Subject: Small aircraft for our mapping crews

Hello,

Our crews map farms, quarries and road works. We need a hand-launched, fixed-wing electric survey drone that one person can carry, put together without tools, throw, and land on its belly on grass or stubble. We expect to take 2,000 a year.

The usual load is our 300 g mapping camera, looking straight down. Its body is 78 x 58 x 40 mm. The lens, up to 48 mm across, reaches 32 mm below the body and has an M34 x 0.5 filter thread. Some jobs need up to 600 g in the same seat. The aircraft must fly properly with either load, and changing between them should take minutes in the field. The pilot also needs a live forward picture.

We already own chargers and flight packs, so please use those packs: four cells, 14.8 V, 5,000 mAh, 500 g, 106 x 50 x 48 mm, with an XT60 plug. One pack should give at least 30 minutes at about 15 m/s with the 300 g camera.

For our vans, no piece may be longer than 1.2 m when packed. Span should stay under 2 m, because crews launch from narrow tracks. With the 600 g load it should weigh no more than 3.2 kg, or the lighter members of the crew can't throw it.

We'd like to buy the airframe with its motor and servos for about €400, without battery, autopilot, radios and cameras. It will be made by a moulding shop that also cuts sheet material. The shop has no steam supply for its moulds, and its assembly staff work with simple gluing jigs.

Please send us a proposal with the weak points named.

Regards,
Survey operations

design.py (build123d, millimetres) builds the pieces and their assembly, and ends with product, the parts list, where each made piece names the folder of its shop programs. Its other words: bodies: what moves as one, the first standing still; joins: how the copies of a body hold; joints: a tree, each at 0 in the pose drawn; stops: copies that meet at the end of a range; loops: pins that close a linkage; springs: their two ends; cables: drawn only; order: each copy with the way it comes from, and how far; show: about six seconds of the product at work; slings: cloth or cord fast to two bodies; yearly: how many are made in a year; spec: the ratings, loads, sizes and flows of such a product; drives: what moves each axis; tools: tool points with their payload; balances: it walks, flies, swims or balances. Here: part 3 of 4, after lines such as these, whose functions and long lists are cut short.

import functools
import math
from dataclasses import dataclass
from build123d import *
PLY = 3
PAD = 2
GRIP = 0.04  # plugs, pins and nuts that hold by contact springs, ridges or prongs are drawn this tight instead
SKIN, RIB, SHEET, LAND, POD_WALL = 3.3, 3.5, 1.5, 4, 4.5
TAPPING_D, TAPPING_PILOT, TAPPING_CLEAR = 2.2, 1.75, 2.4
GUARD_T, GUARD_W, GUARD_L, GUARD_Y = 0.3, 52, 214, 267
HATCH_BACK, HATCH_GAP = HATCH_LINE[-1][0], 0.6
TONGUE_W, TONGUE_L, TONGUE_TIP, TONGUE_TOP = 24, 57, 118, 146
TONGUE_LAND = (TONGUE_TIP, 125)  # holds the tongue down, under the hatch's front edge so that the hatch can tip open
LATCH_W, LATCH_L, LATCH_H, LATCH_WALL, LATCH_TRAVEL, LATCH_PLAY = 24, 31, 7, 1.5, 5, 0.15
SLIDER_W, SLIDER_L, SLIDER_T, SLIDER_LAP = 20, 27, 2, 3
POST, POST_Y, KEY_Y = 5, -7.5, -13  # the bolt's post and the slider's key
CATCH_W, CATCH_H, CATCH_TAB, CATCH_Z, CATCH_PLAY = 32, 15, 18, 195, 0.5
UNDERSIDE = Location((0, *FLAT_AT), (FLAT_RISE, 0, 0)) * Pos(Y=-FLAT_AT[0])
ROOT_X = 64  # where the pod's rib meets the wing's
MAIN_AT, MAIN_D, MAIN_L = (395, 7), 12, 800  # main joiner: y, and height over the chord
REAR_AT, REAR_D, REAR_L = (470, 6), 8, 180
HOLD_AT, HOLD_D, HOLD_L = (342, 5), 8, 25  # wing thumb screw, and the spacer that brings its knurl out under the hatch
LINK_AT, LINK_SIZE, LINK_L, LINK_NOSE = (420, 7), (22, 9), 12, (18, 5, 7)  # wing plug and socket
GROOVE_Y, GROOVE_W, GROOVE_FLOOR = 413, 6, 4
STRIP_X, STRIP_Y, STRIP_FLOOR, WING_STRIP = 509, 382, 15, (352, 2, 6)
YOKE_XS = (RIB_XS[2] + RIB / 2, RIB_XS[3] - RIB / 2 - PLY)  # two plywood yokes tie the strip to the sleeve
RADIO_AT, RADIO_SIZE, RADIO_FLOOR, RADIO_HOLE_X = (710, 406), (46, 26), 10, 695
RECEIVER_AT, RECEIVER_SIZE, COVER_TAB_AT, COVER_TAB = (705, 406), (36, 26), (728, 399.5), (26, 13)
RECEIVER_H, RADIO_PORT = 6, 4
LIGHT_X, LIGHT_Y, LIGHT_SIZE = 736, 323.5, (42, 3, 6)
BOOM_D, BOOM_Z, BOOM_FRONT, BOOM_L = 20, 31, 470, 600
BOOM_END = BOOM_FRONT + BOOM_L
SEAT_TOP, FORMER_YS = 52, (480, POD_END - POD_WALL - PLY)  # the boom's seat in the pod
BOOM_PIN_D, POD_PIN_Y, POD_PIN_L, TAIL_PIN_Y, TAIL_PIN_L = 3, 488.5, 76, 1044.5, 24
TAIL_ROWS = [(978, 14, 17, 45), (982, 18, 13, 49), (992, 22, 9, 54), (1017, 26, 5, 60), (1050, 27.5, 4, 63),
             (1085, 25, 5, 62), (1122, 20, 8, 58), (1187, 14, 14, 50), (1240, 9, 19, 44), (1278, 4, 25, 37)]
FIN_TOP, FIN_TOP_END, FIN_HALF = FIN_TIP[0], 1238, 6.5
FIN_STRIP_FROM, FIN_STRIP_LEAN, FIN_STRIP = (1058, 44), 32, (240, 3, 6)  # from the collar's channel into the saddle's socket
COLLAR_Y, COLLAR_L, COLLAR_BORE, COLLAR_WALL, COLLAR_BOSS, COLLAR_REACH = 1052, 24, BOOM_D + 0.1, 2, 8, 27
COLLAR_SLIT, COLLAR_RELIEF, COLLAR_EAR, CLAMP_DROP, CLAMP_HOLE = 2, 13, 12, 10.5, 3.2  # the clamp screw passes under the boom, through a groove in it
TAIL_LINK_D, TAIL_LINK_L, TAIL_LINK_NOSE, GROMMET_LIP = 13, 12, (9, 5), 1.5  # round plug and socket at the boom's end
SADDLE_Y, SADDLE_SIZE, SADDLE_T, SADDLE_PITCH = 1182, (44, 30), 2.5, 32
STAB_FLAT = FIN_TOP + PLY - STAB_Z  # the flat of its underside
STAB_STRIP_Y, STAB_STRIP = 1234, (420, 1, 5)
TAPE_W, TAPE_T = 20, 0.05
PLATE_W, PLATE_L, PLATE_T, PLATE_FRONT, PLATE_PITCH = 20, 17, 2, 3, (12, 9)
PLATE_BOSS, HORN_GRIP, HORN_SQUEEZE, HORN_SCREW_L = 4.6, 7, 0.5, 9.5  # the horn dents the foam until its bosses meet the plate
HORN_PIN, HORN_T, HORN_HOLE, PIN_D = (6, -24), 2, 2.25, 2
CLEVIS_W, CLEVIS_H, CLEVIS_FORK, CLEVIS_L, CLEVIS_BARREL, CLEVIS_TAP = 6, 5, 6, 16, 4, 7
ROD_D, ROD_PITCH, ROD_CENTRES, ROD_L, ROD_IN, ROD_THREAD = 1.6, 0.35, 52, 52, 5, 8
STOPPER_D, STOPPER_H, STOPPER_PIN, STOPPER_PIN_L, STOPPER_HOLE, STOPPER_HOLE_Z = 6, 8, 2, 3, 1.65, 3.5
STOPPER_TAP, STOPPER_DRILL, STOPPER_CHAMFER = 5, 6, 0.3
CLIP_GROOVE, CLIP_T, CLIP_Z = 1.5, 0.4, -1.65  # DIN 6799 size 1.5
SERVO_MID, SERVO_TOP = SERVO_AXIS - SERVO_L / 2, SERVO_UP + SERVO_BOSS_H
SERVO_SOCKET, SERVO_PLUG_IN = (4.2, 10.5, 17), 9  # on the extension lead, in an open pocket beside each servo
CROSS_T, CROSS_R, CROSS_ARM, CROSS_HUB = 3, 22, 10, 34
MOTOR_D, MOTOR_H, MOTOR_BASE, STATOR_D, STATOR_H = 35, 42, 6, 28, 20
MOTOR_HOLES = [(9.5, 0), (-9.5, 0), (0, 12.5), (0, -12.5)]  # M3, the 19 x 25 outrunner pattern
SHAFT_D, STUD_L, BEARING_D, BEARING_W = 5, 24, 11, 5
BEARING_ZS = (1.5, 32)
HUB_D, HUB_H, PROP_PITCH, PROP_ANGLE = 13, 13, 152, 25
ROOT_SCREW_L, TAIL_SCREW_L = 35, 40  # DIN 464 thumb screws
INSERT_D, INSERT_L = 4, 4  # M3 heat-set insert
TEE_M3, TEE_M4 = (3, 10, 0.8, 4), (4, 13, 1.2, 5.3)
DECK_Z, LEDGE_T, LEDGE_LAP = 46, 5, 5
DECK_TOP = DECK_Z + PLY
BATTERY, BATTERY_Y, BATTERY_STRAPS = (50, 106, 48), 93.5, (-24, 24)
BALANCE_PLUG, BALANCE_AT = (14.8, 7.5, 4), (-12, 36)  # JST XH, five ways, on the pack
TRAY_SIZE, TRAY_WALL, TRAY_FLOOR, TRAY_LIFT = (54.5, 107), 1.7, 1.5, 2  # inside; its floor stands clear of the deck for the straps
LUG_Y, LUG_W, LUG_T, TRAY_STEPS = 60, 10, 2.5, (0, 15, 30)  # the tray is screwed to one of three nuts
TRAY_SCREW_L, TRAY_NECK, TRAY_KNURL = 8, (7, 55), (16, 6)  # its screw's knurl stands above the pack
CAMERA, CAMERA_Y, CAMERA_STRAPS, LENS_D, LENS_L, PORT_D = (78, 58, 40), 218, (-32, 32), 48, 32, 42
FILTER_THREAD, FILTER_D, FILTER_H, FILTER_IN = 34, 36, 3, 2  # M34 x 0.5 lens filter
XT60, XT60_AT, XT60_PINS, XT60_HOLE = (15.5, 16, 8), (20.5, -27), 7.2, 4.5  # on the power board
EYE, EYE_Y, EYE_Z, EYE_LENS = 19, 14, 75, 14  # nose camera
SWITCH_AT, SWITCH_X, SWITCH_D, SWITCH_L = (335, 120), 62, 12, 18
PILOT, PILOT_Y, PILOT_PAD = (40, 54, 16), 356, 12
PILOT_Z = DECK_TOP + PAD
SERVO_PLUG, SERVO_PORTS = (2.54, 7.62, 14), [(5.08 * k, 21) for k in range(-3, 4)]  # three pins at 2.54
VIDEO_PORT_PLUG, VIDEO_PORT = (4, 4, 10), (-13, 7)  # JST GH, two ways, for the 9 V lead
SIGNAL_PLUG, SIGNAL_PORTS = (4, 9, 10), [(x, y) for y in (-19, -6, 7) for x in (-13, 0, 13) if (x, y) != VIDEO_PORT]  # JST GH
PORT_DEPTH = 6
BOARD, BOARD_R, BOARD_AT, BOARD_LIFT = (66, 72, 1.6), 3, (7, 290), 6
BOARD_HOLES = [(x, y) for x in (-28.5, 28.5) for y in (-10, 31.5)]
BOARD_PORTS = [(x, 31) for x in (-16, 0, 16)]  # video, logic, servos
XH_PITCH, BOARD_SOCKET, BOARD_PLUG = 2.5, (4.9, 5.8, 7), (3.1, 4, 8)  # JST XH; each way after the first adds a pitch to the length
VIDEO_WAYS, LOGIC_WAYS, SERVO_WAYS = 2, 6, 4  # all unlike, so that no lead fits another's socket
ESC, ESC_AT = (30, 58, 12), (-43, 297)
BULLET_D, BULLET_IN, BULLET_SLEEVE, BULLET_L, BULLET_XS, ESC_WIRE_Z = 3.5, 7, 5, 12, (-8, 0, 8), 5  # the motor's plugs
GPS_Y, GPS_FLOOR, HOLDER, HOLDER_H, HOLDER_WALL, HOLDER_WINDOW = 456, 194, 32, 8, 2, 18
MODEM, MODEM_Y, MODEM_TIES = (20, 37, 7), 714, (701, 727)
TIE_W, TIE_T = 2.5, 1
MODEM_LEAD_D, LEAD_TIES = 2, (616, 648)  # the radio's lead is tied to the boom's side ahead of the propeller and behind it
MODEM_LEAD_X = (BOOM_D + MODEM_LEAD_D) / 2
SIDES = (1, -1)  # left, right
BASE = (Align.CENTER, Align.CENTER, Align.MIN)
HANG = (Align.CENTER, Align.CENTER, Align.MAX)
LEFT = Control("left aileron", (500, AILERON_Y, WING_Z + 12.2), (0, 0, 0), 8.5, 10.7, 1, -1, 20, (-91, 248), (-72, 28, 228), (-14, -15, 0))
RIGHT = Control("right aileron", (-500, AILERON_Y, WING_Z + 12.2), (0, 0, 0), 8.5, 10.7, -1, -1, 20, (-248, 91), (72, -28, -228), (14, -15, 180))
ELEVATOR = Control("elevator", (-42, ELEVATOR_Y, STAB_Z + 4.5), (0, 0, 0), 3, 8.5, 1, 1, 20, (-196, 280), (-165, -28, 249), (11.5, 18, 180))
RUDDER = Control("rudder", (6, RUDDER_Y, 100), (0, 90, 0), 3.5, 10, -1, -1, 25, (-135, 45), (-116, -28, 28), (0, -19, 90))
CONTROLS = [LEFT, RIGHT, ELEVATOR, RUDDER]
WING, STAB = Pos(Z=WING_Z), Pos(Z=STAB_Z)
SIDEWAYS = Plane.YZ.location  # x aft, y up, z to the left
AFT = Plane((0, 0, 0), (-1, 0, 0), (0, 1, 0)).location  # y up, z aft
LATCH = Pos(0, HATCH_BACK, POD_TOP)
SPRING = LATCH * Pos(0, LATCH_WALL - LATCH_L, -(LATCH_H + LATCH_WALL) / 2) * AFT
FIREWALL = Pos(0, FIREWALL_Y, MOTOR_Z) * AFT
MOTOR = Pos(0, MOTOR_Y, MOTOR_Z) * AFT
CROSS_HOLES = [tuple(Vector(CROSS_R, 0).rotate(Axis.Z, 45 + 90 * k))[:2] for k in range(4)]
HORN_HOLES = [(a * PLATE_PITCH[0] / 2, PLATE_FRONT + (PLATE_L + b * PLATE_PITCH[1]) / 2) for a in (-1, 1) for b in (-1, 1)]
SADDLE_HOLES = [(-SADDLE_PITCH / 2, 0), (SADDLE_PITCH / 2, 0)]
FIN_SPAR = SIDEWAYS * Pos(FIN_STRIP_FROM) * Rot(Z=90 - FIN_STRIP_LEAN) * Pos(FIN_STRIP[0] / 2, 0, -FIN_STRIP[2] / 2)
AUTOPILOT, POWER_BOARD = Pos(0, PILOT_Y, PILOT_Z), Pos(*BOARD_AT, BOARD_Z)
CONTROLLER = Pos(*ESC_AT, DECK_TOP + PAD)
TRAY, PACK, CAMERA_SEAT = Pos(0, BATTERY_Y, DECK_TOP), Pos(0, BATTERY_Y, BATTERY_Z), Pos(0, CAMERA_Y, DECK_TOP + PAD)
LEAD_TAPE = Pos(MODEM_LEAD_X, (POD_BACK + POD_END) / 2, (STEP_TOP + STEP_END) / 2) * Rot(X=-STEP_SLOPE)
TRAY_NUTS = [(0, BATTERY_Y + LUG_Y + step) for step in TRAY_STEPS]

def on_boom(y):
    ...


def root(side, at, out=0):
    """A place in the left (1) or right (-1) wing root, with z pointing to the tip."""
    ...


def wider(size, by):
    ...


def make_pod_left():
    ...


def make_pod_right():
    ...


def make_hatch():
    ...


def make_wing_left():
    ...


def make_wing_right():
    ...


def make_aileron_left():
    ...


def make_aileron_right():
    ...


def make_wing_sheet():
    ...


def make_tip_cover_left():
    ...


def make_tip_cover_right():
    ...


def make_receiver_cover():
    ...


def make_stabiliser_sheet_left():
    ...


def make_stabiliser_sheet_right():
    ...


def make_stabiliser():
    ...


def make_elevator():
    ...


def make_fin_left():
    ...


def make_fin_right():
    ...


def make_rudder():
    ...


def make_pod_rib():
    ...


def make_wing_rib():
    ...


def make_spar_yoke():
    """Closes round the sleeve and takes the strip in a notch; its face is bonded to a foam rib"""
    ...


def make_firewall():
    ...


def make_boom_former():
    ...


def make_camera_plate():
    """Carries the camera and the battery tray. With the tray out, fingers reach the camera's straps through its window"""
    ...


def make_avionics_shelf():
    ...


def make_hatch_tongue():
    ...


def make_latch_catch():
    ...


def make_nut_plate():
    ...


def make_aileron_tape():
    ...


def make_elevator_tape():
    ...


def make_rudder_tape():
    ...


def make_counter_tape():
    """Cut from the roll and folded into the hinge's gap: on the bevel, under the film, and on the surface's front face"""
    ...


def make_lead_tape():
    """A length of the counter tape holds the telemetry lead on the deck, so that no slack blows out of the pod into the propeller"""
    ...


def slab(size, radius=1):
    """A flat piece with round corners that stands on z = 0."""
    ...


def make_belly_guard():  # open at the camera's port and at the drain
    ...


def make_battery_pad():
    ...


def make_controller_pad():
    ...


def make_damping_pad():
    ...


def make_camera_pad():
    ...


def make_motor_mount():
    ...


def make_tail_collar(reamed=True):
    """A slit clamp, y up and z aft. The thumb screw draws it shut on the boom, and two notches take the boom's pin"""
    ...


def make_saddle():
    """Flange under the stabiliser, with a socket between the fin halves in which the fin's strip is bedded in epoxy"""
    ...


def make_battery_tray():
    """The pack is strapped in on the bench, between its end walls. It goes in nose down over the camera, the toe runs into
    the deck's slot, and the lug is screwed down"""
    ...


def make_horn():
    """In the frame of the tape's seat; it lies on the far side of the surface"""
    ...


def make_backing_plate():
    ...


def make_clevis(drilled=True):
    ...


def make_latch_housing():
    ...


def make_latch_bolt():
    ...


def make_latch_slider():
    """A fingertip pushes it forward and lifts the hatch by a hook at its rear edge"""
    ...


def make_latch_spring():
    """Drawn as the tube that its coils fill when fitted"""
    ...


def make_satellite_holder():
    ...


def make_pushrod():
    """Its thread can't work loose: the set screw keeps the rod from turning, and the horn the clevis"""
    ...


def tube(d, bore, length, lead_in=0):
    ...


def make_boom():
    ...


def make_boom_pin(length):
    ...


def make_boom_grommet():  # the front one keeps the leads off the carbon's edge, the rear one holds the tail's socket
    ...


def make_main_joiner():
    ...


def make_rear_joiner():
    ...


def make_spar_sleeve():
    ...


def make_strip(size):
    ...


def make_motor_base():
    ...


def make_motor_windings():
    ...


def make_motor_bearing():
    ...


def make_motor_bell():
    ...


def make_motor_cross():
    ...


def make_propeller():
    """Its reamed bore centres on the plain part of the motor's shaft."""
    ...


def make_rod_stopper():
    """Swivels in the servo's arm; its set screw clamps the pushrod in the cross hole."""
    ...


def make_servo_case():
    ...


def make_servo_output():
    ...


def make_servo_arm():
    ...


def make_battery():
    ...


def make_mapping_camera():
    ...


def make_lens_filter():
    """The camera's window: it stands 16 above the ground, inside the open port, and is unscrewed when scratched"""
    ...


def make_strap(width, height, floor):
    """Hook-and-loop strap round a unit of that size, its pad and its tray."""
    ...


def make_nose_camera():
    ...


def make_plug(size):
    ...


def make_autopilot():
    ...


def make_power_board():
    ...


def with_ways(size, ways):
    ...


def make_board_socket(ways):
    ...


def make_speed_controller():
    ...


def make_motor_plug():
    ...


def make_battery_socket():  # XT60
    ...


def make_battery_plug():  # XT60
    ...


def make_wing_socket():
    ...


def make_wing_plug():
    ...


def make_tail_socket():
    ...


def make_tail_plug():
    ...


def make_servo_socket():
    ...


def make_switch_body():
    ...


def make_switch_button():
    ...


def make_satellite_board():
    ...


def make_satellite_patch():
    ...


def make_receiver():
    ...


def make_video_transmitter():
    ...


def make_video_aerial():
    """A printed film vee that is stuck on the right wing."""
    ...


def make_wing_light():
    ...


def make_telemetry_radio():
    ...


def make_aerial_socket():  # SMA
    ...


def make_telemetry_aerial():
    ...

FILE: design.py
def make_tie(radio=False, cable=False):
    """A cable tie round the boom, or round the boom and the telemetry radio or its lead."""
    with BuildPart() as tie:
        with BuildSketch() as loop:
            Circle(BOOM_D / 2)
            if radio:
                Rectangle(MODEM[0], BOOM_D / 2 + MODEM[2], align=(Align.CENTER, Align.MIN))
                fillet(loop.vertices().group_by(Axis.Y)[-1], 1)
            if cable:
                angle = math.acos((BOOM_D - MODEM_LEAD_D) / 2 / MODEM_LEAD_X)
                tangent = [(x + d / 2 * math.cos(angle), d / 2 * math.sin(angle)) for x, d in ((0, BOOM_D), (MODEM_LEAD_X, MODEM_LEAD_D))]
                Polygon(*[(x, -y) for x, y in tangent], *tangent[::-1], align=None)
                with Locations((MODEM_LEAD_X, 0)):
                    Circle(MODEM_LEAD_D / 2)
            inside = loop.sketch
            offset(amount=TIE_T)
            with Locations((-BOOM_D / 2 - 2, 0)):
                Rectangle(3.6, 5)
            add(inside, mode=Mode.SUBTRACT)
        extrude(amount=TIE_W / 2, both=True)
    return tie.part


# ---------------------------------------------------------------- Bought: fasteners

def make_screw(d, length, head_d, head_h, key=0):
    """A pan head with a cross recess, or with key a socket cap."""
    with BuildPart() as screw:
        Cylinder(head_d / 2, head_h, align=BASE)
        fillet(screw.edges().group_by(Axis.Z)[-1], 0.3 if key else head_h / 2)
        Cylinder(d / 2, length, align=HANG)
        chamfer(screw.edges().group_by(Axis.Z)[0], d / 8)
        with BuildSketch(Plane.XY.offset(head_h)):
            if key:
                RegularPolygon(key / 2, 6, major_radius=False)
            else:
                Rectangle(head_d / 2, d / 5)
                Rectangle(d / 5, head_d / 2)
        extrude(amount=-head_h / 2, mode=Mode.SUBTRACT)
    return screw.part


def make_countersunk_screw():
    with BuildPart() as screw:
        Cone(1.5, 3.35, 1.85, align=HANG)
        Cylinder(1.5, 8, align=HANG)
        with BuildSketch():
            RegularPolygon(1, 6, major_radius=False)
        extrude(amount=-1.3, mode=Mode.SUBTRACT)
    return screw.part


def make_set_screw():
    with BuildPart() as screw:
        Cylinder(1.5, 4, align=HANG)
        chamfer(screw.edges().group_by(Axis.Z)[0], 0.35)
        with BuildSketch():
            RegularPolygon(0.75, 6, major_radius=False)
        extrude(amount=-1.5, mode=Mode.SUBTRACT)
    return screw.part


def make_thumb_screw(d, length, neck=None, knurl=None):
    """DIN 464, unless neck and knurl are given, each as diameter and height."""
    neck, knurl = neck or (2 * d, 1.5 * d), knurl or (4 * d, d / 2 + 1.5)
    with BuildPart() as screw:
        Cylinder(neck[0] / 2, neck[1], align=BASE)
        with BuildSketch(Plane.XY.offset(neck[1])):
            Circle(knurl[0] / 2)
            with PolarLocations(knurl[0] / 2, 24):
                Rectangle(0.7, 0.7, rotation=45, mode=Mode.SUBTRACT)
        extrude(amount=knurl[1])
        Cylinder(d / 2, length, align=HANG)
        chamfer(screw.edges().group_by(Axis.Z)[0], 0.4)
    return screw.part


def make_lock_nut(d, flats, hexagon_h, height):
    with BuildPart() as nut:
        with BuildSketch():
            RegularPolygon(flats / 2, 6, major_radius=False)
        extrude(amount=hexagon_h)
        Cylinder(flats / 2 - 0.2, height, align=BASE)
        fillet(nut.edges().group_by(Axis.Z)[-1], 0.5)
        Hole(d / 2)
    return nut.part


def make_tee_nut(d, flange, thick, barrel):
    """A short tee nut for thin plywood; its prongs are left out"""
    with BuildPart() as nut:
        Cylinder(flange / 2, thick, align=BASE)
        with PolarLocations(flange / 2, 4):
            Box(4, 2, 4, mode=Mode.SUBTRACT)
        Cylinder(barrel / 2, PLY - 0.2, align=HANG)
        Hole(d / 2)
    return nut.part


def make_clevis_pin():
    """ISO 8746. Its three ridges, 2.15 across, are drawn as a plain tight shank"""
    with BuildPart() as pin:
        Cylinder((PIN_D + GRIP) / 2, CLEVIS_W, align=HANG)
        chamfer(pin.edges().group_by(Axis.Z)[0], 0.2)
        Cylinder(1.75, 1.2, align=BASE)
        fillet(pin.edges().group_by(Axis.Z)[-1], 1)
    return pin.part


def make_e_clip():
    with BuildPart() as clip:
        with BuildSketch():
            Circle(2)
            Circle(CLIP_GROOVE / 2, mode=Mode.SUBTRACT)
            Polygon((0, -0.55), (3, -1), (3, 1), (0, 0.55), align=None, mode=Mode.SUBTRACT)
        extrude(amount=CLIP_T)
    return clip.part


def make_insert():
    with BuildPart() as insert:
        Cylinder(INSERT_D / 2, INSERT_L, align=HANG)
        Hole(1.5)
    return insert.part


# ---------------------------------------------------------------- Assembly

XT60_PLACE = POWER_BOARD * Pos(*XT60_AT, BOARD[2] + XT60[1]) * Rot(X=180)
VIDEO_OUT, LOGIC_OUT, SERVO_OUT = [POWER_BOARD * Pos(*at, BOARD[2]) for at in BOARD_PORTS]
PLUGGED = Pos(Z=BOARD_SOCKET[2] - PORT_DEPTH)
TAIL_SCREW = Location((COLLAR_REACH, COLLAR_Y, BOOM_Z - CLAMP_DROP), (0, 90, 0))
TAIL_LINK = on_boom(BOOM_END + GROMMET_LIP + 1)
SWITCH = Location((SWITCH_X, *SWITCH_AT), (0, 90, 0))
SMA = Pos(-6, MODEM_Y + MODEM[1] / 2, BOOM_Z + (BOOM_D + MODEM[2]) / 2) * AFT
OVER = Rot(X=180)


def copies(piece, places):
    return [place * piece for place in places]


if __name__ == "__main__":
    aileron_tape, wing_sheet, tee_nut = make_aileron_tape(), make_wing_sheet(), make_tee_nut(*TEE_M3)
    assembly = Compound(children=[
        Location() * make_pod_right(),  # Pod right-1
        Location() * make_pod_left(),  # Pod left-1
        Pos(0, GUARD_Y) * make_belly_guard(),  # Belly guard-1
        TRAY * make_battery_tray(),  # Battery tray-1
        TRAY * Pos(0, LUG_Y, LUG_T) * make_thumb_screw(3, TRAY_SCREW_L, TRAY_NECK, TRAY_KNURL),  # Tray thumb screw-1
        *copies(tee_nut, [Pos(*at, DECK_Z) * OVER for at in TRAY_NUTS]),  # Tray nut
        Pos(Z=DECK_Z) * make_camera_plate(),  # Camera plate-1
        Pos(Z=DECK_Z) * make_avionics_shelf(),  # Avionics shelf-1
        *copies(make_boom_former(), [on_boom(y) for y in FORMER_YS]),  # Boom former
        *copies(make_pod_rib(), [WING * Pos(X=x) * SIDEWAYS for x in (ROOT_X - PLY, -ROOT_X)]),  # Pod rib
        on_boom(BOOM_FRONT) * make_boom(),  # Boom-1
        *copies(make_boom_grommet(), [on_boom(BOOM_FRONT), on_boom(BOOM_END) * OVER]),  # Boom grommet

        Pos(-POD_PIN_L / 2, POD_PIN_Y, BOOM_Z) * SIDEWAYS * make_boom_pin(POD_PIN_L),  # Pod pin-1
        Pos(-TAIL_PIN_L / 2, TAIL_PIN_Y, BOOM_Z) * SIDEWAYS * make_boom_pin(TAIL_PIN_L),  # Tail pin-1
        TAIL_LINK * make_tail_socket(),  # Tail socket-1
        TAIL_LINK * make_tail_plug(),  # Tail plug-1

        Location() * make_hatch(),  # Hatch-1
        Pos(0, TONGUE_TIP + TONGUE_L / 2, TONGUE_TOP - PLY) * make_hatch_tongue(),  # Hatch tongue-1
        Pos(0, HATCH_BACK, CATCH_Z) * AFT * make_latch_catch(),  # Latch catch-1
        LATCH * make_latch_housing(),  # Latch housing-1
        LATCH * make_latch_bolt(),  # Latch bolt-1
        LATCH * make_latch_slider(),  # Latch slider-1
        LATCH * Pos(0, POST_Y, LATCH_PLAY + SLIDER_T) * make_screw(TAPPING_D, 6.5, 4.2, 1.8),  # Latch screw-1
        SPRING * make_latch_spring(),  # Latch spring-1

        FIREWALL * make_firewall(),  # Firewall-1
        *copies(tee_nut, [FIREWALL * Pos(at) * OVER for at in CROSS_HOLES]),  # Firewall nut
        FIREWALL * Pos(Z=PLY) * make_motor_mount(),  # Motor mount-1
        MOTOR * Pos(Z=-CROSS_T) * make_motor_cross(),  # Motor cross-1
        *copies(make_countersunk_screw(), [MOTOR * Pos(*at, -CROSS_T) * OVER for at in MOTOR_HOLES]),  # Motor screw
        *copies(make_screw(3, 20, 5.5, 3, 2.5), [MOTOR * Pos(at) for at in CROSS_HOLES]),  # Mount screw
        MOTOR * make_motor_base(),  # Motor base-1
        MOTOR * make_motor_windings(),  # Motor windings-1
        *copies(make_motor_bearing(), [MOTOR * Pos(Z=z) for z in BEARING_ZS]),  # Motor bearing
        MOTOR * make_motor_bell(),  # Motor bell-1
        MOTOR * Pos(Z=MOTOR_H + HUB_H / 2) * Rot(Z=PROP_ANGLE) * make_propeller(),  # Propeller-1
        MOTOR * Pos(Z=MOTOR_H + HUB_H) * tube(10, 5.3, 1),  # Propeller washer-1
        MOTOR * Pos(Z=MOTOR_H + HUB_H + 1) * make_lock_nut(5, 8, 4.7, 6.2),  # Propeller nut-1

        root(1, MAIN_AT, -ROOT_X - MAIN_L / 2) * make_main_joiner(),  # Main joiner-1
        root(1, REAR_AT, -ROOT_X - REAR_L / 2) * make_rear_joiner(),  # Rear joiner-1
        WING * make_wing_left(),  # Wing left-1
        WING * make_wing_right(),  # Wing right-1
        WING * UNDERSIDE * wing_sheet,  # Wing sheet-1
        WING * UNDERSIDE * Pos(Z=SHEET) * Rot(Y=180) * wing_sheet,  # Wing sheet-2
        WING * make_tip_cover_left(),  # Tip cover left-1
        WING * make_tip_cover_right(),  # Tip cover right-1
        WING * make_aileron_left(),  # Aileron left-1
        WING * make_aileron_right(),  # Aileron right-1
        LEFT.seat * aileron_tape,  # Aileron tape-1
        RIGHT.seat * Pos(Z=TAPE_T) * Rot(Y=180) * aileron_tape,  # Aileron tape-2
        *copies(make_wing_rib(), [WING * Pos(X=x) * SIDEWAYS for x in (ROOT_X, -ROOT_X - PLY)]),  # Wing rib
        *copies(make_spar_sleeve(), [root(side, MAIN_AT, PLY) for side in SIDES]),  # Spar sleeve
        *copies(make_spar_yoke(), [WING * Pos(X=side * (x + PLY / 2) - PLY / 2) * SIDEWAYS for side in SIDES for x in YOKE_XS]),  # Spar yoke
        *copies(make_strip(WING_STRIP), [WING * Pos(side * STRIP_X, STRIP_Y, STRIP_FLOOR) for side in SIDES]),  # Wing strip
        *copies(make_tee_nut(*TEE_M4), [root(side, HOLD_AT, PLY) for side in SIDES]),  # Root nut
        *copies(tube(HOLD_D, 4.3, HOLD_L), [root(side, HOLD_AT, -PLY - HOLD_L) for side in SIDES]),  # Root spacer
        *copies(make_thumb_screw(4, ROOT_SCREW_L), [root(side, HOLD_AT, -PLY - HOLD_L) * OVER for side in SIDES]),  # Root thumb screw

        Location() * make_fin_left(),  # Fin left-1
        Location() * make_fin_right(),  # Fin right-1
        FIN_SPAR * make_strip(FIN_STRIP),  # Fin strip-1
        on_boom(COLLAR_Y) * make_tail_collar(),  # Tail collar-1
        TAIL_SCREW * Pos(Z=-COLLAR_REACH - COLLAR_EAR) * OVER * make_insert(),  # Tail insert-1
        TAIL_SCREW * make_thumb_screw(3, TAIL_SCREW_L),  # Tail thumb screw-1
        Location() * make_rudder(),  # Rudder-1
        RUDDER.seat * make_rudder_tape(),  # Rudder tape-1
        Pos(0, SADDLE_Y, FIN_TOP) * OVER * make_saddle(),  # Stabiliser saddle-1
        Pos(0, SADDLE_Y, FIN_TOP) * make_nut_plate(),  # Nut plate-1
        *copies(tee_nut, [Pos(x, SADDLE_Y, FIN_TOP + PLY) for x, _ in SADDLE_HOLES]),  # Stabiliser nut
        *copies(make_screw(3, 8, 5.5, 3, 2.5), [Pos(x, SADDLE_Y, FIN_TOP - SADDLE_T) * OVER for x, _ in SADDLE_HOLES]),  # Stabiliser screw
        STAB * make_stabiliser(),  # Stabiliser-1
        STAB * Pos(0, STAB_STRIP_Y, STAB_FLAT + SHEET) * make_strip(STAB_STRIP),  # Stabiliser strip-1
        STAB * Pos(Z=STAB_FLAT) * make_stabiliser_sheet_left(),  # Stabiliser sheet left-1
        STAB * Pos(Z=STAB_FLAT) * make_stabiliser_sheet_right(),  # Stabiliser sheet right-1
        STAB * make_elevator(),  # Elevator-1
        ELEVATOR.seat * make_elevator_tape(),  # Elevator tape-1

        *copies(make_servo_case(), [c.servo for c in CONTROLS]),  # Servo case
        *copies(make_servo_output(), [c.arm for c in CONTROLS]),  # Servo output
        *copies(make_servo_arm(), [c.arm for c in CONTROLS]),  # Servo arm
        *copies(make_plug(SERVO_PLUG), [c.coupling * Pos(Z=-SERVO_PLUG_IN) for c in CONTROLS]),  # Servo plug
        *copies(make_servo_socket(), [c.coupling for c in CONTROLS]),  # Servo socket
        *copies(make_counter_tape(), [c.hinge * Pos(X=x) for c in CONTROLS for x in c.counters]),  # Counter tape
        *copies(make_rod_stopper(), [c.stopper for c in CONTROLS]),  # Rod stopper
        *copies(make_e_clip(), [c.stopper * Pos(Z=CLIP_Z - CLIP_T) * Rot(Z=90) for c in CONTROLS]),  # Stopper clip
        *copies(make_set_screw(), [c.stopper * Pos(Z=STOPPER_HOLE_Z + ROD_D / 2 + 4) for c in CONTROLS]),  # Stopper screw
        *copies(make_pushrod(), [c.clevis * Pos(0, ROD_IN - CLEVIS_L) * Rot(X=90) for c in CONTROLS]),  # Pushrod
        *copies(make_clevis(), [c.clevis for c in CONTROLS]),  # Clevis
        *copies(make_clevis_pin(), [c.clevis * Rot(Y=90 * c.hand) * Pos(Z=CLEVIS_W / 2) for c in CONTROLS]),  # Clevis pin
        *copies(make_horn(), [c.seat for c in CONTROLS]),  # Control horn
        *copies(make_backing_plate(), [c.seat * Pos(Z=TAPE_T) for c in CONTROLS]),  # Backing plate
        *copies(make_screw(TAPPING_D, HORN_SCREW_L, 4.2, 1.8), [c.seat * Pos(*at, TAPE_T + PLATE_T) for c in CONTROLS for at in HORN_HOLES]),  # Horn screw

        PACK * Pos(Z=-PAD) * make_battery_pad(),  # Battery pad-1
        PACK * make_battery(),  # Battery-1
        PACK * Pos(*BALANCE_AT, BATTERY[2]) * slab(BALANCE_PLUG, 0.5),  # Balance plug-1
        *copies(make_strap(BATTERY[0], BATTERY[2], TRAY_FLOOR), [TRAY * Pos(0, y, TRAY_LIFT) * AFT for y in BATTERY_STRAPS]),  # Battery strap
        XT60_PLACE * make_battery_socket(),  # Battery socket-1
        XT60_PLACE * make_battery_plug(),  # Battery plug-1
        Pos(0, CAMERA_Y, DECK_TOP) * make_camera_pad(),  # Camera pad-1
        CAMERA_SEAT * make_mapping_camera(),  # Mapping camera-1
        CAMERA_SEAT * Pos(Z=-LENS_L) * make_lens_filter(),  # Lens filter-1
        *copies(make_strap(*CAMERA[1:], PLY), [Pos(x, CAMERA_Y, DECK_Z) * SIDEWAYS for x in CAMERA_STRAPS]),  # Camera strap
        Pos(0, EYE_Y, EYE_Z) * AFT * make_nose_camera(),  # Nose camera-1
        *copies(make_damping_pad(), [AUTOPILOT * Pos(Z=-PAD) * at for at in GridLocations(*wider(PILOT, -PILOT_PAD - 2), 2, 2)]),  # Damping pad
        AUTOPILOT * make_autopilot(),  # Autopilot-1
        *copies(make_plug(SERVO_PLUG), [AUTOPILOT * Pos(*at, PILOT[2] - PORT_DEPTH) for at in SERVO_PORTS]),  # Rail plug
        *copies(make_plug(SIGNAL_PLUG), [AUTOPILOT * Pos(*at, PILOT[2] - PORT_DEPTH) for at in SIGNAL_PORTS]),  # Signal plug
        AUTOPILOT * Pos(*VIDEO_PORT, PILOT[2] - PORT_DEPTH) * make_plug(VIDEO_PORT_PLUG),  # Video port plug-1
        POWER_BOARD * make_power_board(),  # Power board-1
        VIDEO_OUT * make_board_socket(VIDEO_WAYS),  # Video socket-1
        VIDEO_OUT * PLUGGED * make_plug(with_ways(BOARD_PLUG, VIDEO_WAYS)),  # Video plug-1
        LOGIC_OUT * make_board_socket(LOGIC_WAYS),  # Logic socket-1
        LOGIC_OUT * PLUGGED * make_plug(with_ways(BOARD_PLUG, LOGIC_WAYS)),  # Logic plug-1
        SERVO_OUT * make_board_socket(SERVO_WAYS),  # Board socket-1
        SERVO_OUT * PLUGGED * make_plug(with_ways(BOARD_PLUG, SERVO_WAYS)),  # Board plug-1
        *copies(tube(6, 3.2, BOARD_LIFT), [POWER_BOARD * Pos(*at, -BOARD_LIFT) for at in BOARD_HOLES]),  # Board spacer
        *copies(make_screw(3, 12, 5.6, 2.4), [POWER_BOARD * Pos(*at, BOARD[2]) for at in BOARD_HOLES]),  # Board screw
        *copies(tee_nut, [POWER_BOARD * Pos(*at, -BOARD_LIFT - PLY) * OVER for at in BOARD_HOLES]),  # Board nut
        CONTROLLER * Pos(Z=-PAD) * make_controller_pad(),  # Controller pad-1
        CONTROLLER * make_speed_controller(),  # Speed controller-1
        *copies(make_motor_plug(), [CONTROLLER * Pos(x, ESC[1] / 2, ESC_WIRE_Z) * AFT for x in BULLET_XS]),  # Motor plug
        SWITCH * make_switch_body(),  # Arming switch-1
        SWITCH * make_switch_button(),  # Arming button-1
        Pos(0, GPS_Y, GPS_FLOOR) * make_satellite_board(),  # Satellite module-1
        Pos(0, GPS_Y, GPS_FLOOR + 4) * make_satellite_patch(),  # Satellite patch-1
        Pos(0, GPS_Y, GPS_FLOOR) * make_satellite_holder(),  # Satellite holder-1
        *copies(make_wing_socket(), [root(side, LINK_AT) for side in SIDES]),  # Wing socket
        *copies(make_wing_plug(), [root(side, LINK_AT) for side in SIDES]),  # Wing plug
        *copies(make_wing_light(), [WING * Pos(side * LIGHT_X, LIGHT_Y) for side in SIDES]),  # Wing light
        WING * Pos(*RECEIVER_AT, RADIO_FLOOR) * make_receiver(),  # Receiver-1
        WING * make_receiver_cover(),  # Receiver cover-1
        WING * Pos(-RADIO_AT[0], RADIO_AT[1], RADIO_FLOOR) * make_video_transmitter(),  # Video transmitter-1
        WING * make_video_aerial(),  # Video aerial-1
        *copies(make_plug(SIGNAL_PLUG), [WING * Pos(side * RADIO_HOLE_X, GROOVE_Y, RADIO_FLOOR + RADIO_PORT - SIGNAL_PLUG[2]) for side in SIDES]),  # Radio plug
        Pos(0, MODEM_Y, BOOM_Z + BOOM_D / 2) * make_telemetry_radio(),  # Telemetry radio-1
        SMA * make_aerial_socket(),  # Aerial socket-1
        SMA * Pos(Z=8) * make_telemetry_aerial(),  # Telemetry aerial-1
        *copies(make_tie(radio=True), [on_boom(y) for y in MODEM_TIES]),  # Radio tie
        *copies(make_tie(cable=True), [on_boom(y) * Rot(Z=180) for y in LEAD_TIES]),  # Lead tie
        LEAD_TAPE * make_lead_tape(),  # Lead tape-1
        on_boom(TAIL_ROWS[0][0] - TIE_W) * make_tie(),  # Boom tie-1
    ])


# ---------------------------------------------------------------- Product

WHITE, BLACK = "#f1f1ec plastic", "black plastic"


def made(material, finish, *pieces, **more):
    return {name: {"folder": name.lower().replace(" ", "_"), "material": material, "finish": finish, **more} for name in pieces}


def unit(name, material, finish, grams, **more):
    return {"bought": name, "material": material, "finish": finish, "grams": grams, **more}


def carbon(name, grams):
    return unit("carbon fibre " + name, "carbon fibre", "#26272a plastic", grams)


def thread(male, d, pitch, start, end):
    return {"male": male, "d": d, "pitch": pitch, "from": start, "to": end}


def tee_nut_unit(size, pitch, grams):
    return unit(f"tee nut M{size[0]} x 4, four prongs, steel", "mild steel", "zinc steel", grams,
                threads=[thread(False, size[0], pitch, (0, 0, 0.2 - PLY), (0, 0, size[2]))])


def thumb_screw_unit(d, pitch, length, kind, material, finish, grams):
    return unit(f"knurled thumb screw M{d} x {length}, {kind}", material, finish, grams, threads=[thread(True, d, pitch, (0, 0, 0), (0, 0, -length))])


OUTRUNNER = "brushless outrunner motor 3542, 920 KV, 14.8 V 40 A, shaft 5"
SERVO = "micro servo with 15 mm arm, 13 g, metal gears 320:1, 0.18 N m, 5 V 0.8 A"
GNSS = "GNSS receiver module with compass and ceramic patch antenna, 5 V"
TELEMETRY = "telemetry radio module 2.4 GHz, 5 V, with SMA antenna"
ARMING = "arming push button, 12 mm, momentary, 3.3 V"
FLIGHT_PACK = "lithium polymer battery pack 4S2P, 14.8 V 5000 mAh 20 C, with five-wire balance lead"

PIECES = {
    **made("foam", WHITE, "Pod left", "Pod right", "Hatch", "Wing left", "Wing right", "Wing sheet", "Tip cover left", "Tip cover right",
           "Aileron left", "Aileron right", "Receiver cover", "Fin left", "Fin right", "Rudder", "Stabiliser", "Stabiliser sheet left",
           "Stabiliser sheet right", "Elevator"),
    **made("plywood", "plywood", "Pod rib", "Wing rib", "Firewall", "Boom former", "Spar yoke", "Camera plate", "Avionics shelf",
           "Hatch tongue", "Latch catch", "Nut plate"),
    **made("PET", "#ecebe1 plastic", "Aileron tape", "Elevator tape", "Rudder tape", flexible=True),
    **made("PET", "clear", "Belly guard"),
    **made("foam", "black rubber", "Battery pad", "Camera pad", "Controller pad", "Damping pad"),
    **made("PA6-GF30", BLACK, "Motor mount", "Tail collar"),
    **made("PA6-GF30", WHITE, "Stabiliser saddle"),
    **made("PA6", BLACK, "Control horn", "Backing plate", "Latch bolt", "Battery tray"),
    **made("PA6", BLACK, "Clevis", threads=[thread(False, ROD_D, ROD_PITCH, (0, -CLEVIS_L, 0), (0, CLEVIS_TAP - CLEVIS_L, 0))]),
    **made("ASA", WHITE, "Latch housing"),
    **made("ASA", "#ff4f12 plastic", "Latch slider"),
    **made("ASA", "#55b040 plastic", "Satellite holder"),
    **made("stainless steel 304", "stainless steel", "Latch spring"),
    **made("stainless steel 304", "stainless steel", "Pushrod", threads=[thread(True, ROD_D, ROD_PITCH, (0, 0, 0), (0, 0, ROD_THREAD))]),
    **made("FR4", "green", "Power board"),

    "Boom": carbon("tube 20 x 18 x 600, drilled for two pins and the tail screw", 55),
    "Pod pin": carbon("rod 3 x 76", 0.8),
    "Tail pin": {"bought": "ISO2338 3x24", "finish": "stainless steel"},
    "Main joiner": carbon("tube 12 x 10 x 800", 43),
    "Rear joiner": carbon("tube 8 x 6 x 180", 6),
    "Spar sleeve": carbon("tube 13 x 12.2 x 333", 8.2),
    "Wing strip": carbon("strip 6 x 2 x 352", 6.5),
    "Fin strip": carbon("strip 6 x 3 x 240", 6.7),
    "Stabiliser strip": carbon("strip 5 x 1 x 420", 3.3),
    "Boom grommet": unit("rubber grommet for tube ends, 18 x 13", "rubber", "black rubber", 1.3),
    "Counter tape": unit("glass cloth hinge tape 16 x 30, self-adhesive", "fabric", "white fabric", 0.08),
    "Lead tape": unit("glass cloth hinge tape 16 x 30, self-adhesive", "fabric", "white fabric", 0.08),

    "Motor base": unit(OUTRUNNER, "aluminium 7075", "black anodised", 18,
                       threads=[thread(False, 3, 0.5, (*at, 0), (*at, MOTOR_BASE)) for at in MOTOR_HOLES]),
    "Motor windings": unit(OUTRUNNER, "copper on silicon steel", "copper", 62),
    "Motor bearing": unit(OUTRUNNER, "bearing steel", "steel", 1.9),
    "Motor bell": unit(OUTRUNNER, "aluminium and steel", "black anodised", 56,
                       threads=[thread(True, SHAFT_D, 0.8, (0, 0, MOTOR_H + HUB_H - 2), (0, 0, MOTOR_H + STUD_L))]),
    "Motor cross": unit("cross mount for 35 mm outrunners, holes 19 x 25, 44 circle", "aluminium", "black anodised", 9.1),
    "Propeller": unit("pusher propeller 9 x 6, balanced, bore 5, 16000 rpm", "pa6, glass-filled", BLACK, 12),
    "Rod stopper": unit("linkage stopper for 1.6 mm rod, pin 2, M3", "aluminium", "black anodised", 0.5,
                        threads=[thread(False, 3, 0.5, (0, 0, STOPPER_H), (0, 0, STOPPER_H - STOPPER_TAP))]),
    "Servo case": unit(SERVO, "pa6, glass-filled", BLACK, 12.7),
    "Servo output": unit(SERVO, "brass", "brass", 0.7),
    "Servo arm": unit(SERVO, "pom", "white plastic", 0.4),
    "Battery": unit(FLIGHT_PACK, "lithium polymer", "#2850a0 plastic", 500),
    "Balance plug": unit(FLIGHT_PACK, "nylon", "white plastic", 0.5),
    "Battery socket": unit("XT60 connector, male, upright for boards, 60 A", "nylon", "yellow plastic", 3.5),
    "Battery plug": unit("XT60 connector, female, 60 A", "nylon", "yellow plastic", 3.5),
    "Speed controller": unit("brushless speed controller 60 A, 14.8 V, with brake, heat sink and 3.5 mm bullet sockets", "aluminium", "#b02020 plastic", 52),
    "Motor plug": unit("bullet connector 3.5 mm, male, sleeved, 50 A", "brass", BLACK, 0.8),
    "Autopilot": unit("autopilot with gyroscope, accelerometer, barometer and video overlay, 5 V 2.5 W", "ABS", "dark grey plastic", 38),
    "Rail plug": unit("JR connector, 3 pins at 2.54 mm, 3 A", "nylon", BLACK, 0.4),
    "Servo plug": unit("JR connector, 3 pins at 2.54 mm, 3 A", "nylon", BLACK, 0.4),
    "Servo socket": unit("JR connector, shrouded, for extension leads, 3 pins at 2.54 mm, 3 A", "nylon", BLACK, 0.7),
    "Radio plug": unit("JST GH connector, 6 ways, 1 A", "nylon", "white plastic", 0.2),
    "Tail socket": unit("round connector 13 mm, female, flanged, 6 ways, 2 A", "nylon", BLACK, 2),
    "Tail plug": unit("round connector 13 mm, male, 6 ways, 2 A", "nylon", BLACK, 2.4),
    "Signal plug": unit("JST GH connector, 6 ways, 1 A", "nylon", "white plastic", 0.2),
    "Board socket": unit("JST XH header, 4 ways, 3 A", "nylon", "white plastic", 0.4),
    "Board plug": unit("JST XH connector, 4 ways, 3 A", "nylon", "white plastic", 0.4),
    "Logic socket": unit("JST XH header, 6 ways, 3 A", "nylon", "white plastic", 0.55),
    "Logic plug": unit("JST XH connector, 6 ways, 3 A", "nylon", "white plastic", 0.55),
    "Video socket": unit("JST XH header, 2 ways, 3 A", "nylon", "white plastic", 0.25),
    "Video plug": unit("JST XH connector, 2 ways, 3 A", "nylon", "white plastic", 0.25),
    "Video port plug": unit("JST GH connector, 2 ways, 1 A", "nylon", "white plastic", 0.1),
    "Wing socket": unit("panel connector, female, floating, 8 ways, 3 A", "nylon", "green plastic", 2.7),
    "Wing plug": unit("panel connector, male, 8 ways, 3 A", "nylon", "green plastic", 3),
    "Arming switch": unit(ARMING, "nylon", BLACK, 2.5),
    "Arming button": unit(ARMING, "nylon", "red plastic", 0.4),
    "Satellite module": unit(GNSS, "FR4", BLACK, 5),
    "Satellite patch": unit(GNSS, "ceramic", "#d9c9b4 plastic", 4),
    "Receiver": unit("radio control receiver 2.4 GHz with built-in antenna, 5 V", "ABS", BLACK, 8),
    "Video transmitter": unit("video transmitter 1.3 GHz, 9 V 3 W, with heat sink", "aluminium", "#6b6d70 paint", 22),
    "Video aerial": unit("self-adhesive film vee antenna 1.3 GHz", "polyimide", BLACK, 3),
    "Telemetry radio": unit(TELEMETRY, "FR4", "#8d8f86 plastic", 7),
    "Aerial socket": unit(TELEMETRY, "brass", "brass", 2),
    "Telemetry aerial": unit(TELEMETRY, "ABS", BLACK, 4),
    "Wing light": unit("self-adhesive LED strip with resistors, 5 V 0.5 W", "polyimide", "#c9ccd0 plastic", 0.6),
    "Nose camera": unit("video camera module 19 x 19, 9 V 1 W", "ABS", BLACK, 9),
    "Mapping camera": unit("compact mapping camera, 20 megapixels, with trigger port", "aluminium", BLACK, 300,
                           threads=[thread(False, FILTER_THREAD, 0.5, (0, 0, -LENS_L), (0, 0, FILTER_IN + 1 - LENS_L))]),
    "Lens filter": unit("clear protective lens filter M34 x 0.5, coated glass", "glass", "clear", 4.5,
                        threads=[thread(True, FILTER_THREAD, 0.5, (0, 0, 0), (0, 0, FILTER_IN))]),
    "Battery strap": unit("hook-and-loop strap 12 x 250", "fabric", "black fabric", 3),
    "Camera strap": unit("hook-and-loop strap 12 x 250", "fabric", "black fabric", 3),
    "Radio tie": unit("cable tie 2.5 x 160, nylon, 80 N", "pa66", BLACK, 0.4, flexible=True),
    "Boom tie": unit("cable tie 2.5 x 100, nylon, 80 N", "pa66", BLACK, 0.3, flexible=True),
    "Lead tie": unit("cable tie 2.5 x 100, nylon, 80 N", "pa66", BLACK, 0.3, flexible=True),

    "Firewall nut": tee_nut_unit(TEE_M3, 0.5, 0.6),
    "Tray nut": tee_nut_unit(TEE_M3, 0.5, 0.6),
    "Stabiliser nut": tee_nut_unit(TEE_M3, 0.5, 0.6),
    "Root nut": tee_nut_unit(TEE_M4, 0.7, 1.2),
    "Root thumb screw": thumb_screw_unit(4, 0.7, ROOT_SCREW_L, "with collar, nylon", "nylon", BLACK, 1.6),
    "Tail thumb screw": thumb_screw_unit(3, 0.5, TAIL_SCREW_L, "with collar, stainless", "stainless steel", "blackened steel", 5.7),
    "Tray thumb screw": thumb_screw_unit(3, 0.5, TRAY_SCREW_L, "steel stud in a 55 mm nylon neck", "nylon and steel", BLACK, 4.4),
    "Root spacer": unit("round spacer M4 x 25, bore 4.3, outside 8, nylon", "nylon", "white plastic", 1),
    "Board spacer": unit("round spacer M3 x 6, bore 3.2, outside 6, nylon", "nylon", "white plastic", 0.14),
    "Tail insert": {"bought": "INSERT M3x4"},
    "Motor screw": {"bought": "ISO10642 M3x8"},
    "Mount screw": {"bought": "ISO4762 M3x20"},
    "Stabiliser screw": {"bought": "ISO4762 M3x8"},
    "Board screw": {"bought": "ISO7045 M3x12"},
    "Board nut": tee_nut_unit(TEE_M3, 0.5, 0.6),
    "Propeller washer": {"bought": "ISO7089 M5"},
    "Propeller nut": {"bought": "ISO7040 M5"},
    "Horn screw": {"bought": "TAPPING 2.2x9.5"},
    "Latch screw": {"bought": "TAPPING 2.2x6.5", "finish": "blackened steel"},
    "Stopper screw": {"bought": "ISO4026 M3x4"},
    "Stopper clip": {"bought": "DIN6799 1.5"},
    "Clevis pin": unit("grooved pin 2 x 6, round head, steel, ISO 8746", "mild steel", "zinc steel", 0.2),
}

# For each control: its surface, its tape, and the foam that tape and servo are glued to
SURFACES = [("Aileron left-1", "Aileron tape-1", "Wing left-1"), ("Aileron right-1", "Aileron tape-2", "Wing right-1"),
            ("Elevator-1", "Elevator tape-1", "Stabiliser-1"), ("Rudder-1", "Rudder tape-1", "Fin left-1")]
X, Y, Z = Vector(1, 0, 0), Vector(0, 1, 0), Vector(0, 0, 1)


def names(piece, count, first=1):
    return [f"{piece}-{k}" for k in range(first, first + count)]


def joined(how, host, *guests):
    return [[guest, host, how] for guest in guests]


# The hatch lifts off once its latch is drawn back. Wings, tail and battery tray come off at their thumb screws, and the plugs of wings
# and tail part as they slide off. All are listed as airframe
BODIES = {"airframe": ["Pod right-1"],
          "propeller": ["Motor bell-1", "Propeller-1", "Propeller washer-1", "Propeller nut-1"],
          "latch": ["Latch bolt-1", "Latch slider-1", "Latch screw-1"]}
JOINTS = [{"name": "propeller", "type": "hinge", "on": "airframe", "moves": "propeller", "at": MOTOR.position, "axis": Y},
          {"name": "latch", "type": "slide", "on": "airframe", "moves": "latch", "at": LATCH.position, "axis": -Y, "range": [0, LATCH_TRAVEL]}]
# 920 KV is 0.0104 N m an ampere. Static thrust is about 13.6 N at 11,500 rpm on 14.8 V, and 17 N on a full pack at launch
DRIVES = [{"joint": "propeller", "by": ["Motor base-1", "Motor bell-1"], "rated": 0.3, "peak": 0.4, "speed": 69000}]
LOOPS, SLINGS = [], []
# glue: contact cement on foam, epoxy on plywood and carbon; what is changed in service (servos and their sockets, radios, nose camera,
#   satellite module, switch, receiver cover) sits on dabs of hot melt. Pads, tapes, lights, aerial and the guard are self-adhesive
# press: only the grommets hold by interference. Tee nuts bite with their prongs, clevis pins with their ridges, the insert is knurled and
#   melted in, and plugs hold by contact springs and latches
# tie: the straps close by hook and loop, the cable ties by their ratchet
# Motor, mount, stabiliser, board and stopper screws are set with medium threadlocker, which is not listed as a join
JOINS = [
    *joined("glue", "Pod right-1", "Pod left-1", "Pod rib-2", "Root spacer-2"),
    *joined("glue", "Pod left-1", "Pod rib-1", "Root spacer-1", "Arming switch-1"),
    *[join for half in ("Pod left-1", "Pod right-1") for join in joined(
        "glue", half, "Pod pin-1", "Camera plate-1", "Avionics shelf-1", "Firewall-1", "Boom former-1", "Boom former-2", "Boom-1",
        "Latch catch-1", "Nose camera-1", "Belly guard-1", "Satellite module-1", "Satellite holder-1")],
    *joined("glue", "Boom-1", *names("Boom former", 2), "Pod pin-1", "Tail pin-1"),
    *joined("clamp", "Boom-1", "Tail collar-1"),
    *joined("press", "Tail socket-1", "Boom grommet-2", "Tail plug-1"),
    *joined("press", "Boom-1", *names("Boom grommet", 2)),
    *joined("tie", "Boom-1", *names("Radio tie", 2), *names("Lead tie", 2), "Boom tie-1"),
    *joined("glue", "Pod left-1", "Lead tape-1"),
    *joined("tie", "Telemetry radio-1", *names("Radio tie", 2)),
    *joined("glue", "Hatch-1", "Hatch tongue-1", "Latch housing-1"),
    *joined("glue", "Battery tray-1", "Battery pad-1"),
    *joined("glue", "Avionics shelf-1", "Controller pad-1"),
    *joined("press", "Avionics shelf-1", *names("Board nut", 4)),
    *joined("press", "Speed controller-1", *names("Motor plug", 3)),
    *joined("glue", "Camera plate-1", "Camera pad-1"),
    *joined("press", "Camera plate-1", *names("Tray nut", len(TRAY_STEPS))),
    *joined("tie", "Battery-1", *names("Battery strap", 2)),
    *joined("linked", "Battery tray-1", *names("Battery strap", 2)),
    *joined("tie", "Mapping camera-1", *names("Camera strap", 2)),
    *joined("linked", "Camera plate-1", *names("Camera strap", 2)),
    *[join for host in ("Avionics shelf-1", "Autopilot-1") for join in joined("glue", host, *names("Damping pad", 4))],
    *joined("glue", "Controller pad-1", "Speed controller-1"),
    *joined("press", "Battery socket-1", "Battery plug-1"),
    *joined("press", "Autopilot-1", *names("Rail plug", len(SERVO_PORTS)), *names("Signal plug", len(SIGNAL_PORTS)), "Video port plug-1"),
    *joined("solder", "Power board-1", "Battery socket-1", "Video socket-1", "Logic socket-1", "Board socket-1"),
    *[[f"{port} plug-1", f"{port} socket-1", "press"] for port in ("Video", "Logic", "Board")],
    *joined("glue", "Fin right-1", "Fin left-1"),
    *[join for half in ("Fin left-1", "Fin right-1") for join in joined("glue", half, "Fin strip-1", "Tail collar-1", "Stabiliser saddle-1", "Tail plug-1")],
    *joined("glue", "Fin strip-1", "Tail collar-1", "Stabiliser saddle-1"),
    *joined("press", "Tail collar-1", "Tail insert-1"),
    *joined("glue", "Stabiliser-1", "Nut plate-1", "Stabiliser strip-1", "Stabiliser sheet left-1", "Stabiliser sheet right-1"),
    *joined("press", "Nut plate-1", *names("Stabiliser nut", 2)),
    *joined("press", "Firewall-1", *names("Firewall nut", 4)),
    *joined("glue", "Wing left-1", "Receiver-1", "Receiver cover-1"),
    *joined("glue", "Wing right-1", "Video transmitter-1", "Video aerial-1"),
    ["Radio plug-1", "Receiver-1", "press"], ["Radio plug-2", "Video transmitter-1", "press"],
]
for k, side in ((1, "left"), (2, "right")):
    JOINS += joined("glue", f"Wing {side}-1", f"Wing sheet-{k}", f"Tip cover {side}-1", f"Spar sleeve-{k}", f"Wing rib-{k}",
                    f"Wing strip-{k}", f"Wing light-{k}")
    JOINS += [[f"Root nut-{k}", f"Wing rib-{k}", "press"], [f"Wing plug-{k}", f"Wing rib-{k}", "glue"], [f"Wing plug-{k}", f"Wing socket-{k}", "press"]]
    for host in (f"Wing {side}-1", f"Spar sleeve-{k}", f"Wing strip-{k}"):
        JOINS += joined("glue", host, *names("Spar yoke", 2, 2 * k - 1))

for k, (c, (surface, tape, host)) in enumerate(zip(CONTROLS, SURFACES), 1):
    servo, rod = f"{c.name} servo", f"{c.name} rod"
    BODIES[c.name] = [surface, f"Control horn-{k}", f"Backing plate-{k}", *names("Horn screw", 4, 4 * k - 3)]
    BODIES[servo] = [f"Servo output-{k}", f"Servo arm-{k}"]
    BODIES[rod] = [f"{piece}-{k}" for piece in ("Rod stopper", "Stopper clip", "Stopper screw", "Pushrod", "Clevis", "Clevis pin")]
    # The servo drives and the surface follows: 35 degrees of the servo's 60 each way give 20, and 45 give 25. Range and drive stand with
    # the surface's hinge, and arm and rod follow it through the loop
    JOINTS += [
        {"name": c.name, "type": "hinge", "on": "airframe", "moves": c.name, "at": c.at, "axis": c.axis, "range": [-c.throw, c.throw], "flexes": tape},
        {"name": servo, "type": "hinge", "on": "airframe", "moves": servo, "at": (c.arm * Pos(Z=SERVO_TOP)).position, "axis": c.axis},
        {"name": rod, "type": "hinge", "on": servo, "moves": rod, "at": c.stopper.position, "axis": c.axis}]
    LOOPS.append({"between": [rod, c.name], "at": c.clevis.position, "axis": c.axis})
    # 0.18 N m at stall and 600 degrees a second, through a 15 mm arm and a 24 mm horn
    DRIVES.append({"joint": c.name, "by": [f"Servo case-{k}", f"Servo output-{k}"], "rated": 0.095, "peak": 0.28, "speed": 370})
    counters = names("Counter tape", 3, 3 * k - 2)
    JOINS += [*joined("glue", host, tape, *counters, f"Servo case-{k}", f"Servo socket-{k}"), *joined("glue", surface, tape, *counters, f"Control horn-{k}"),
              [f"Clevis pin-{k}", f"Clevis-{k}", "press"], [f"Servo plug-{k}", f"Servo socket-{k}", "press"]]
    SLINGS += [[counter, "airframe", c.name] for counter in counters]


def put(what, way=None, travel=30, **more):
    step = {"put": [what] if isinstance(what, str) else what, **more}
    return step if way is None else {**step, "from": way, "travel": travel}


def group(name, *steps):
    return {"group": name, "steps": list(steps)}


def control_steps(k):
    """Screws the horn to a surface, tapes the surface on, and fits its servo with the rod."""
    c, (surface, tape, _) = CONTROLS[k - 1], SURFACES[k - 1]
    aft, up, square, out, along = Y, Plane(c.hinge).z_dir, Plane(c.seat).z_dir, c.axis * c.hand, Plane(c.clevis).y_dir
    return [
        group(c.name, put(surface), put(tape, square), put(f"Backing plate-{k}", square), put(f"Control horn-{k}", -square),
              put(names("Horn screw", 4, 4 * k - 3), square)),
        put(f"@{c.name}", path=[up * 0.3, aft * 80]),
        put(names("Counter tape", 3, 3 * k - 2), -up, 20),
        group(f"{c.name} linkage", put([f"Servo case-{k}", f"Servo output-{k}", f"Servo arm-{k}"]), put(f"Rod stopper-{k}", out),
              put(f"Stopper clip-{k}", -along), put(f"Pushrod-{k}", along), put(f"Clevis-{k}", along), put(f"Stopper screw-{k}", out)),
        put(f"@{c.name} linkage", -up, 40),
        put(f"Clevis pin-{k}", out, 12)]


def coupling_steps(k):
    """Beds the extension lead's socket beside a servo, and plugs the servo in."""
    c = CONTROLS[k - 1]
    down = -Plane(c.hinge).z_dir
    return [put(f"Servo socket-{k}", down, 12), put(f"Servo plug-{k}", path=[Plane(c.coupling).z_dir * (SERVO_PLUG_IN + 1), down * 20])]


def wing_steps(k, side, *radio):
    """The harness is laid in its groove, with its ends out in the open pockets, before the sheet closes the wing."""
    out = X * SIDES[k - 1]
    return [
        group(f"{side} root rib", put(f"Wing rib-{k}"), put(f"Root nut-{k}", out), put(f"Wing plug-{k}", out)),
        group(f"{side} spar", put(f"Spar sleeve-{k}"), put(names("Spar yoke", 2, 2 * k - 1), out, 80)),
        group(f"{side} wing", put(f"Wing {side}-1"), put(f"@{side} spar", -Z), put(f"Wing strip-{k}", Z), put(f"@{side} root rib", -out),
              put(f"Wing light-{k}", -Y), *[put(piece, Z) for piece in radio], put(f"Radio plug-{k}", -Z),
              put([f"Wing sheet-{k}", f"Tip cover {side}-1"], -Z), *control_steps(k), *coupling_steps(k)),
        put(f"@{side} wing", out, MAIN_L / 2),
        put(f"Root thumb screw-{k}", path=[-out * 40, Z * 60])]


ORDER = [
    put("Pod right-1"),
    group("boom", put("Boom-1"), put("Boom former-2", -Y, 100), put("Boom former-1", -Y), put("Boom grommet-1", -Y), put("Boom grommet-2", Y),
          put(["Pod pin-1", "Tail pin-1"], X, 60), put("Tail socket-1", Y)),
    put("@boom", X, 60),
    group("shelf", put("Avionics shelf-1"), put(names("Board nut", 4), -Z)),
    put("@shelf", X, 70),
    # The camera's straps are threaded on the bench, and lie open until the camera is in
    group("cradle", put("Camera plate-1"), put(names("Tray nut", len(TRAY_STEPS)), -Z), put("Camera pad-1", Z),
          put(names("Camera strap", 2), in_place="threaded")),
    put("@cradle", X, 70),
    group("firewall", put("Firewall-1"), put(names("Firewall nut", 4), -Y)),
    put("@firewall", X, 60),
    put("Latch catch-1", X),
    put("Pod left-1", X, 80),
    put("Belly guard-1", -Z),
    # The electronics go in through the hatch's mouth, and come out the same way
    put("Nose camera-1", path=[Y * 170, Z * 130]),
    put("Controller pad-1", path=[Z * 30, X * 30, Z * 130]),
    put("Speed controller-1", path=[Z * 30, X * 30, Z * 130]),
    group("power board", put("Power board-1"), put(["Battery socket-1", "Video socket-1", "Logic socket-1", "Board socket-1"], Z)),
    *[put(what, path=[Z * 20, -Y * 30, Z * 140]) for what in (names("Damping pad", 4), "Autopilot-1", names("Rail plug", len(SERVO_PORTS)),
                                                              names("Signal plug", len(SIGNAL_PORTS)), "Video port plug-1")],
    *[put(what, Z, 160) for what in (names("Board spacer", 4), "@power board", names("Board screw", 4), ["Video plug-1", "Logic plug-1", "Board plug-1"])],
    put(names("Motor plug", 3), path=[Y * 10, Z * 40, X * 30, Z * 120]),
    put(["Arming switch-1", "Arming button-1"], X),
    *[put(f"{piece}-{k}", X * side) for k, side in enumerate(SIDES, 1) for piece in ("Root spacer", "Wing socket", "Pod rib")],
    put(["Satellite module-1", "Satellite patch-1"], Z),
    put("Satellite holder-1", Z),
    put(["Telemetry radio-1", "Aerial socket-1", "Telemetry aerial-1"], Z),
    put([*names("Radio tie", 2), *names("Lead tie", 2), "Boom tie-1"], in_place="tied"),
    put("Lead tape-1", Plane(LEAD_TAPE).z_dir),
    put("Motor mount-1", Y),
    group("motor", put(["Motor base-1", "Motor windings-1", *names("Motor bearing", 2), "Motor bell-1"]), put("Motor cross-1", -Y),
          put(names("Motor screw", 4), -Y)),
    put("@motor", Y),
    put(names("Mount screw", 4), Y, 70),
    group("fin spar", put("Tail collar-1"), put("Tail insert-1", -X), put("Fin strip-1", Plane(FIN_SPAR).x_dir),
          put("Stabiliser saddle-1", Plane(FIN_SPAR).x_dir, 40)),
    group("fin", put("Fin right-1"), put("@fin spar", X), put("Tail plug-1", X), put("Fin left-1", X, 40), *control_steps(4), *coupling_steps(4)),
    put("@fin", Y, 160),
    put("Tail thumb screw-1", X, 50),
    group("nut plate", put("Nut plate-1"), put(names("Stabiliser nut", 2), Z)),
    group("stabiliser", put("Stabiliser-1"), put("Stabiliser strip-1", -Z), put("@nut plate", -Z),
          put(["Stabiliser sheet left-1", "Stabiliser sheet right-1"], -Z), *control_steps(3)),
    put("@stabiliser", Z),
    put(names("Stabiliser screw", 2), -Z),
    *coupling_steps(3),
    put("Main joiner-1", X, MAIN_L),
    put("Rear joiner-1", X, REAR_L),
    *wing_steps(1, "left", "Receiver-1", "Receiver cover-1"),
    *wing_steps(2, "right", "Video transmitter-1", "Video aerial-1"),
    put("Propeller-1", Y),
    put("Propeller washer-1", Y),
    put("Propeller nut-1", Y),
    group("pack", put("Battery tray-1"), put("Battery pad-1", Z), put(["Battery-1", "Balance plug-1"], Z),
          put(names("Battery strap", 2), in_place="threaded")),
    put("@pack", path=[Y * 55, (0, 60, 30), Y * 10, Z * 130]),  # in the field it is tipped 21 degrees, and the camera stays in
    put("Tray thumb screw-1", path=[Z * 12, Y * 20, Z * 130]),
    group("camera", put("Mapping camera-1"), put("Lens filter-1", -Z)),
    put("@camera", Z, 190),
    put("Battery plug-1", Z, 130),
    # The latch is built into the hatch on the bench, and its ramp pushes the bolt back as the hatch shuts; here it follows the hatch
    group("hatch", put("Hatch-1"), put("Hatch tongue-1", -Z)),
    put("@hatch", path=[(0, 34, 1), (0, 0, 60)], turn={"at": (0, TONGUE_LAND[1] + 1, 162), "axis": X, "angle": 7}),
    put("Latch bolt-1", path=[(0, -LATCH_TRAVEL, 0), (0, 0, 30)]),
    put("Latch spring-1", Z),
    put("Latch housing-1", Z),
    put("Latch slider-1", Z),
    put("Latch screw-1", Z),
]


def lead(d, colour, *corners):
    """A cable along straight runs, with a round bend at each corner."""
    points = [Vector(p) for p in corners]
    runs = [b - a for a, b in zip(points, points[1:])]
    ways = [run.normalized() for run in runs]
    through = [(points[0], ways[0])]
    for corner, a, b in zip(points[1:], ways, ways[1:]):
        back = 3.2 * d * math.tan(math.radians(a.get_angle(b)) / 2)
        through += [(corner - a * back, a), (corner + b * back, b)]
    through.append((points[-1], ways[-1]))
    return {"d": d, "finish": f"{colour} plastic", "through": [["airframe", at, way] for at, way in through]}


def into(port, level):
    """The last two corners of a lead that comes along at that level and drops through its plug onto the autopilot's pins."""
    x, y = port[0], PILOT_Y + port[1]
    return (x, y, level), (x, y, PILOT_Z + PILOT[2] - PORT_DEPTH)


def rail(k, level):
    return into(SERVO_PORTS[k], level)


def signal(k, level):
    return into(SIGNAL_PORTS[k], level)


def from_board(k, level):
    x, y, z = (POWER_BOARD * Pos(*BOARD_PORTS[k], BOARD[2] + BOARD_SOCKET[2] - PORT_DEPTH)).position
    return (x, y, z), (x, y, level)


def coupling_ends(control):
    """Where the servo's lead enters its plug, and where the extension lead leaves the socket."""
    return [(control.coupling * Pos(Z=z)).position for z in (SERVO_PLUG[2] - SERVO_PLUG_IN, -SERVO_SOCKET[2])]


def servo_leads():
    for c in CONTROLS:
        corner = [c.outlet + Y * c.socket[1]] if c.socket[0] else []
        yield lead(1.8, "orange", c.outlet, *corner, coupling_ends(c)[0])
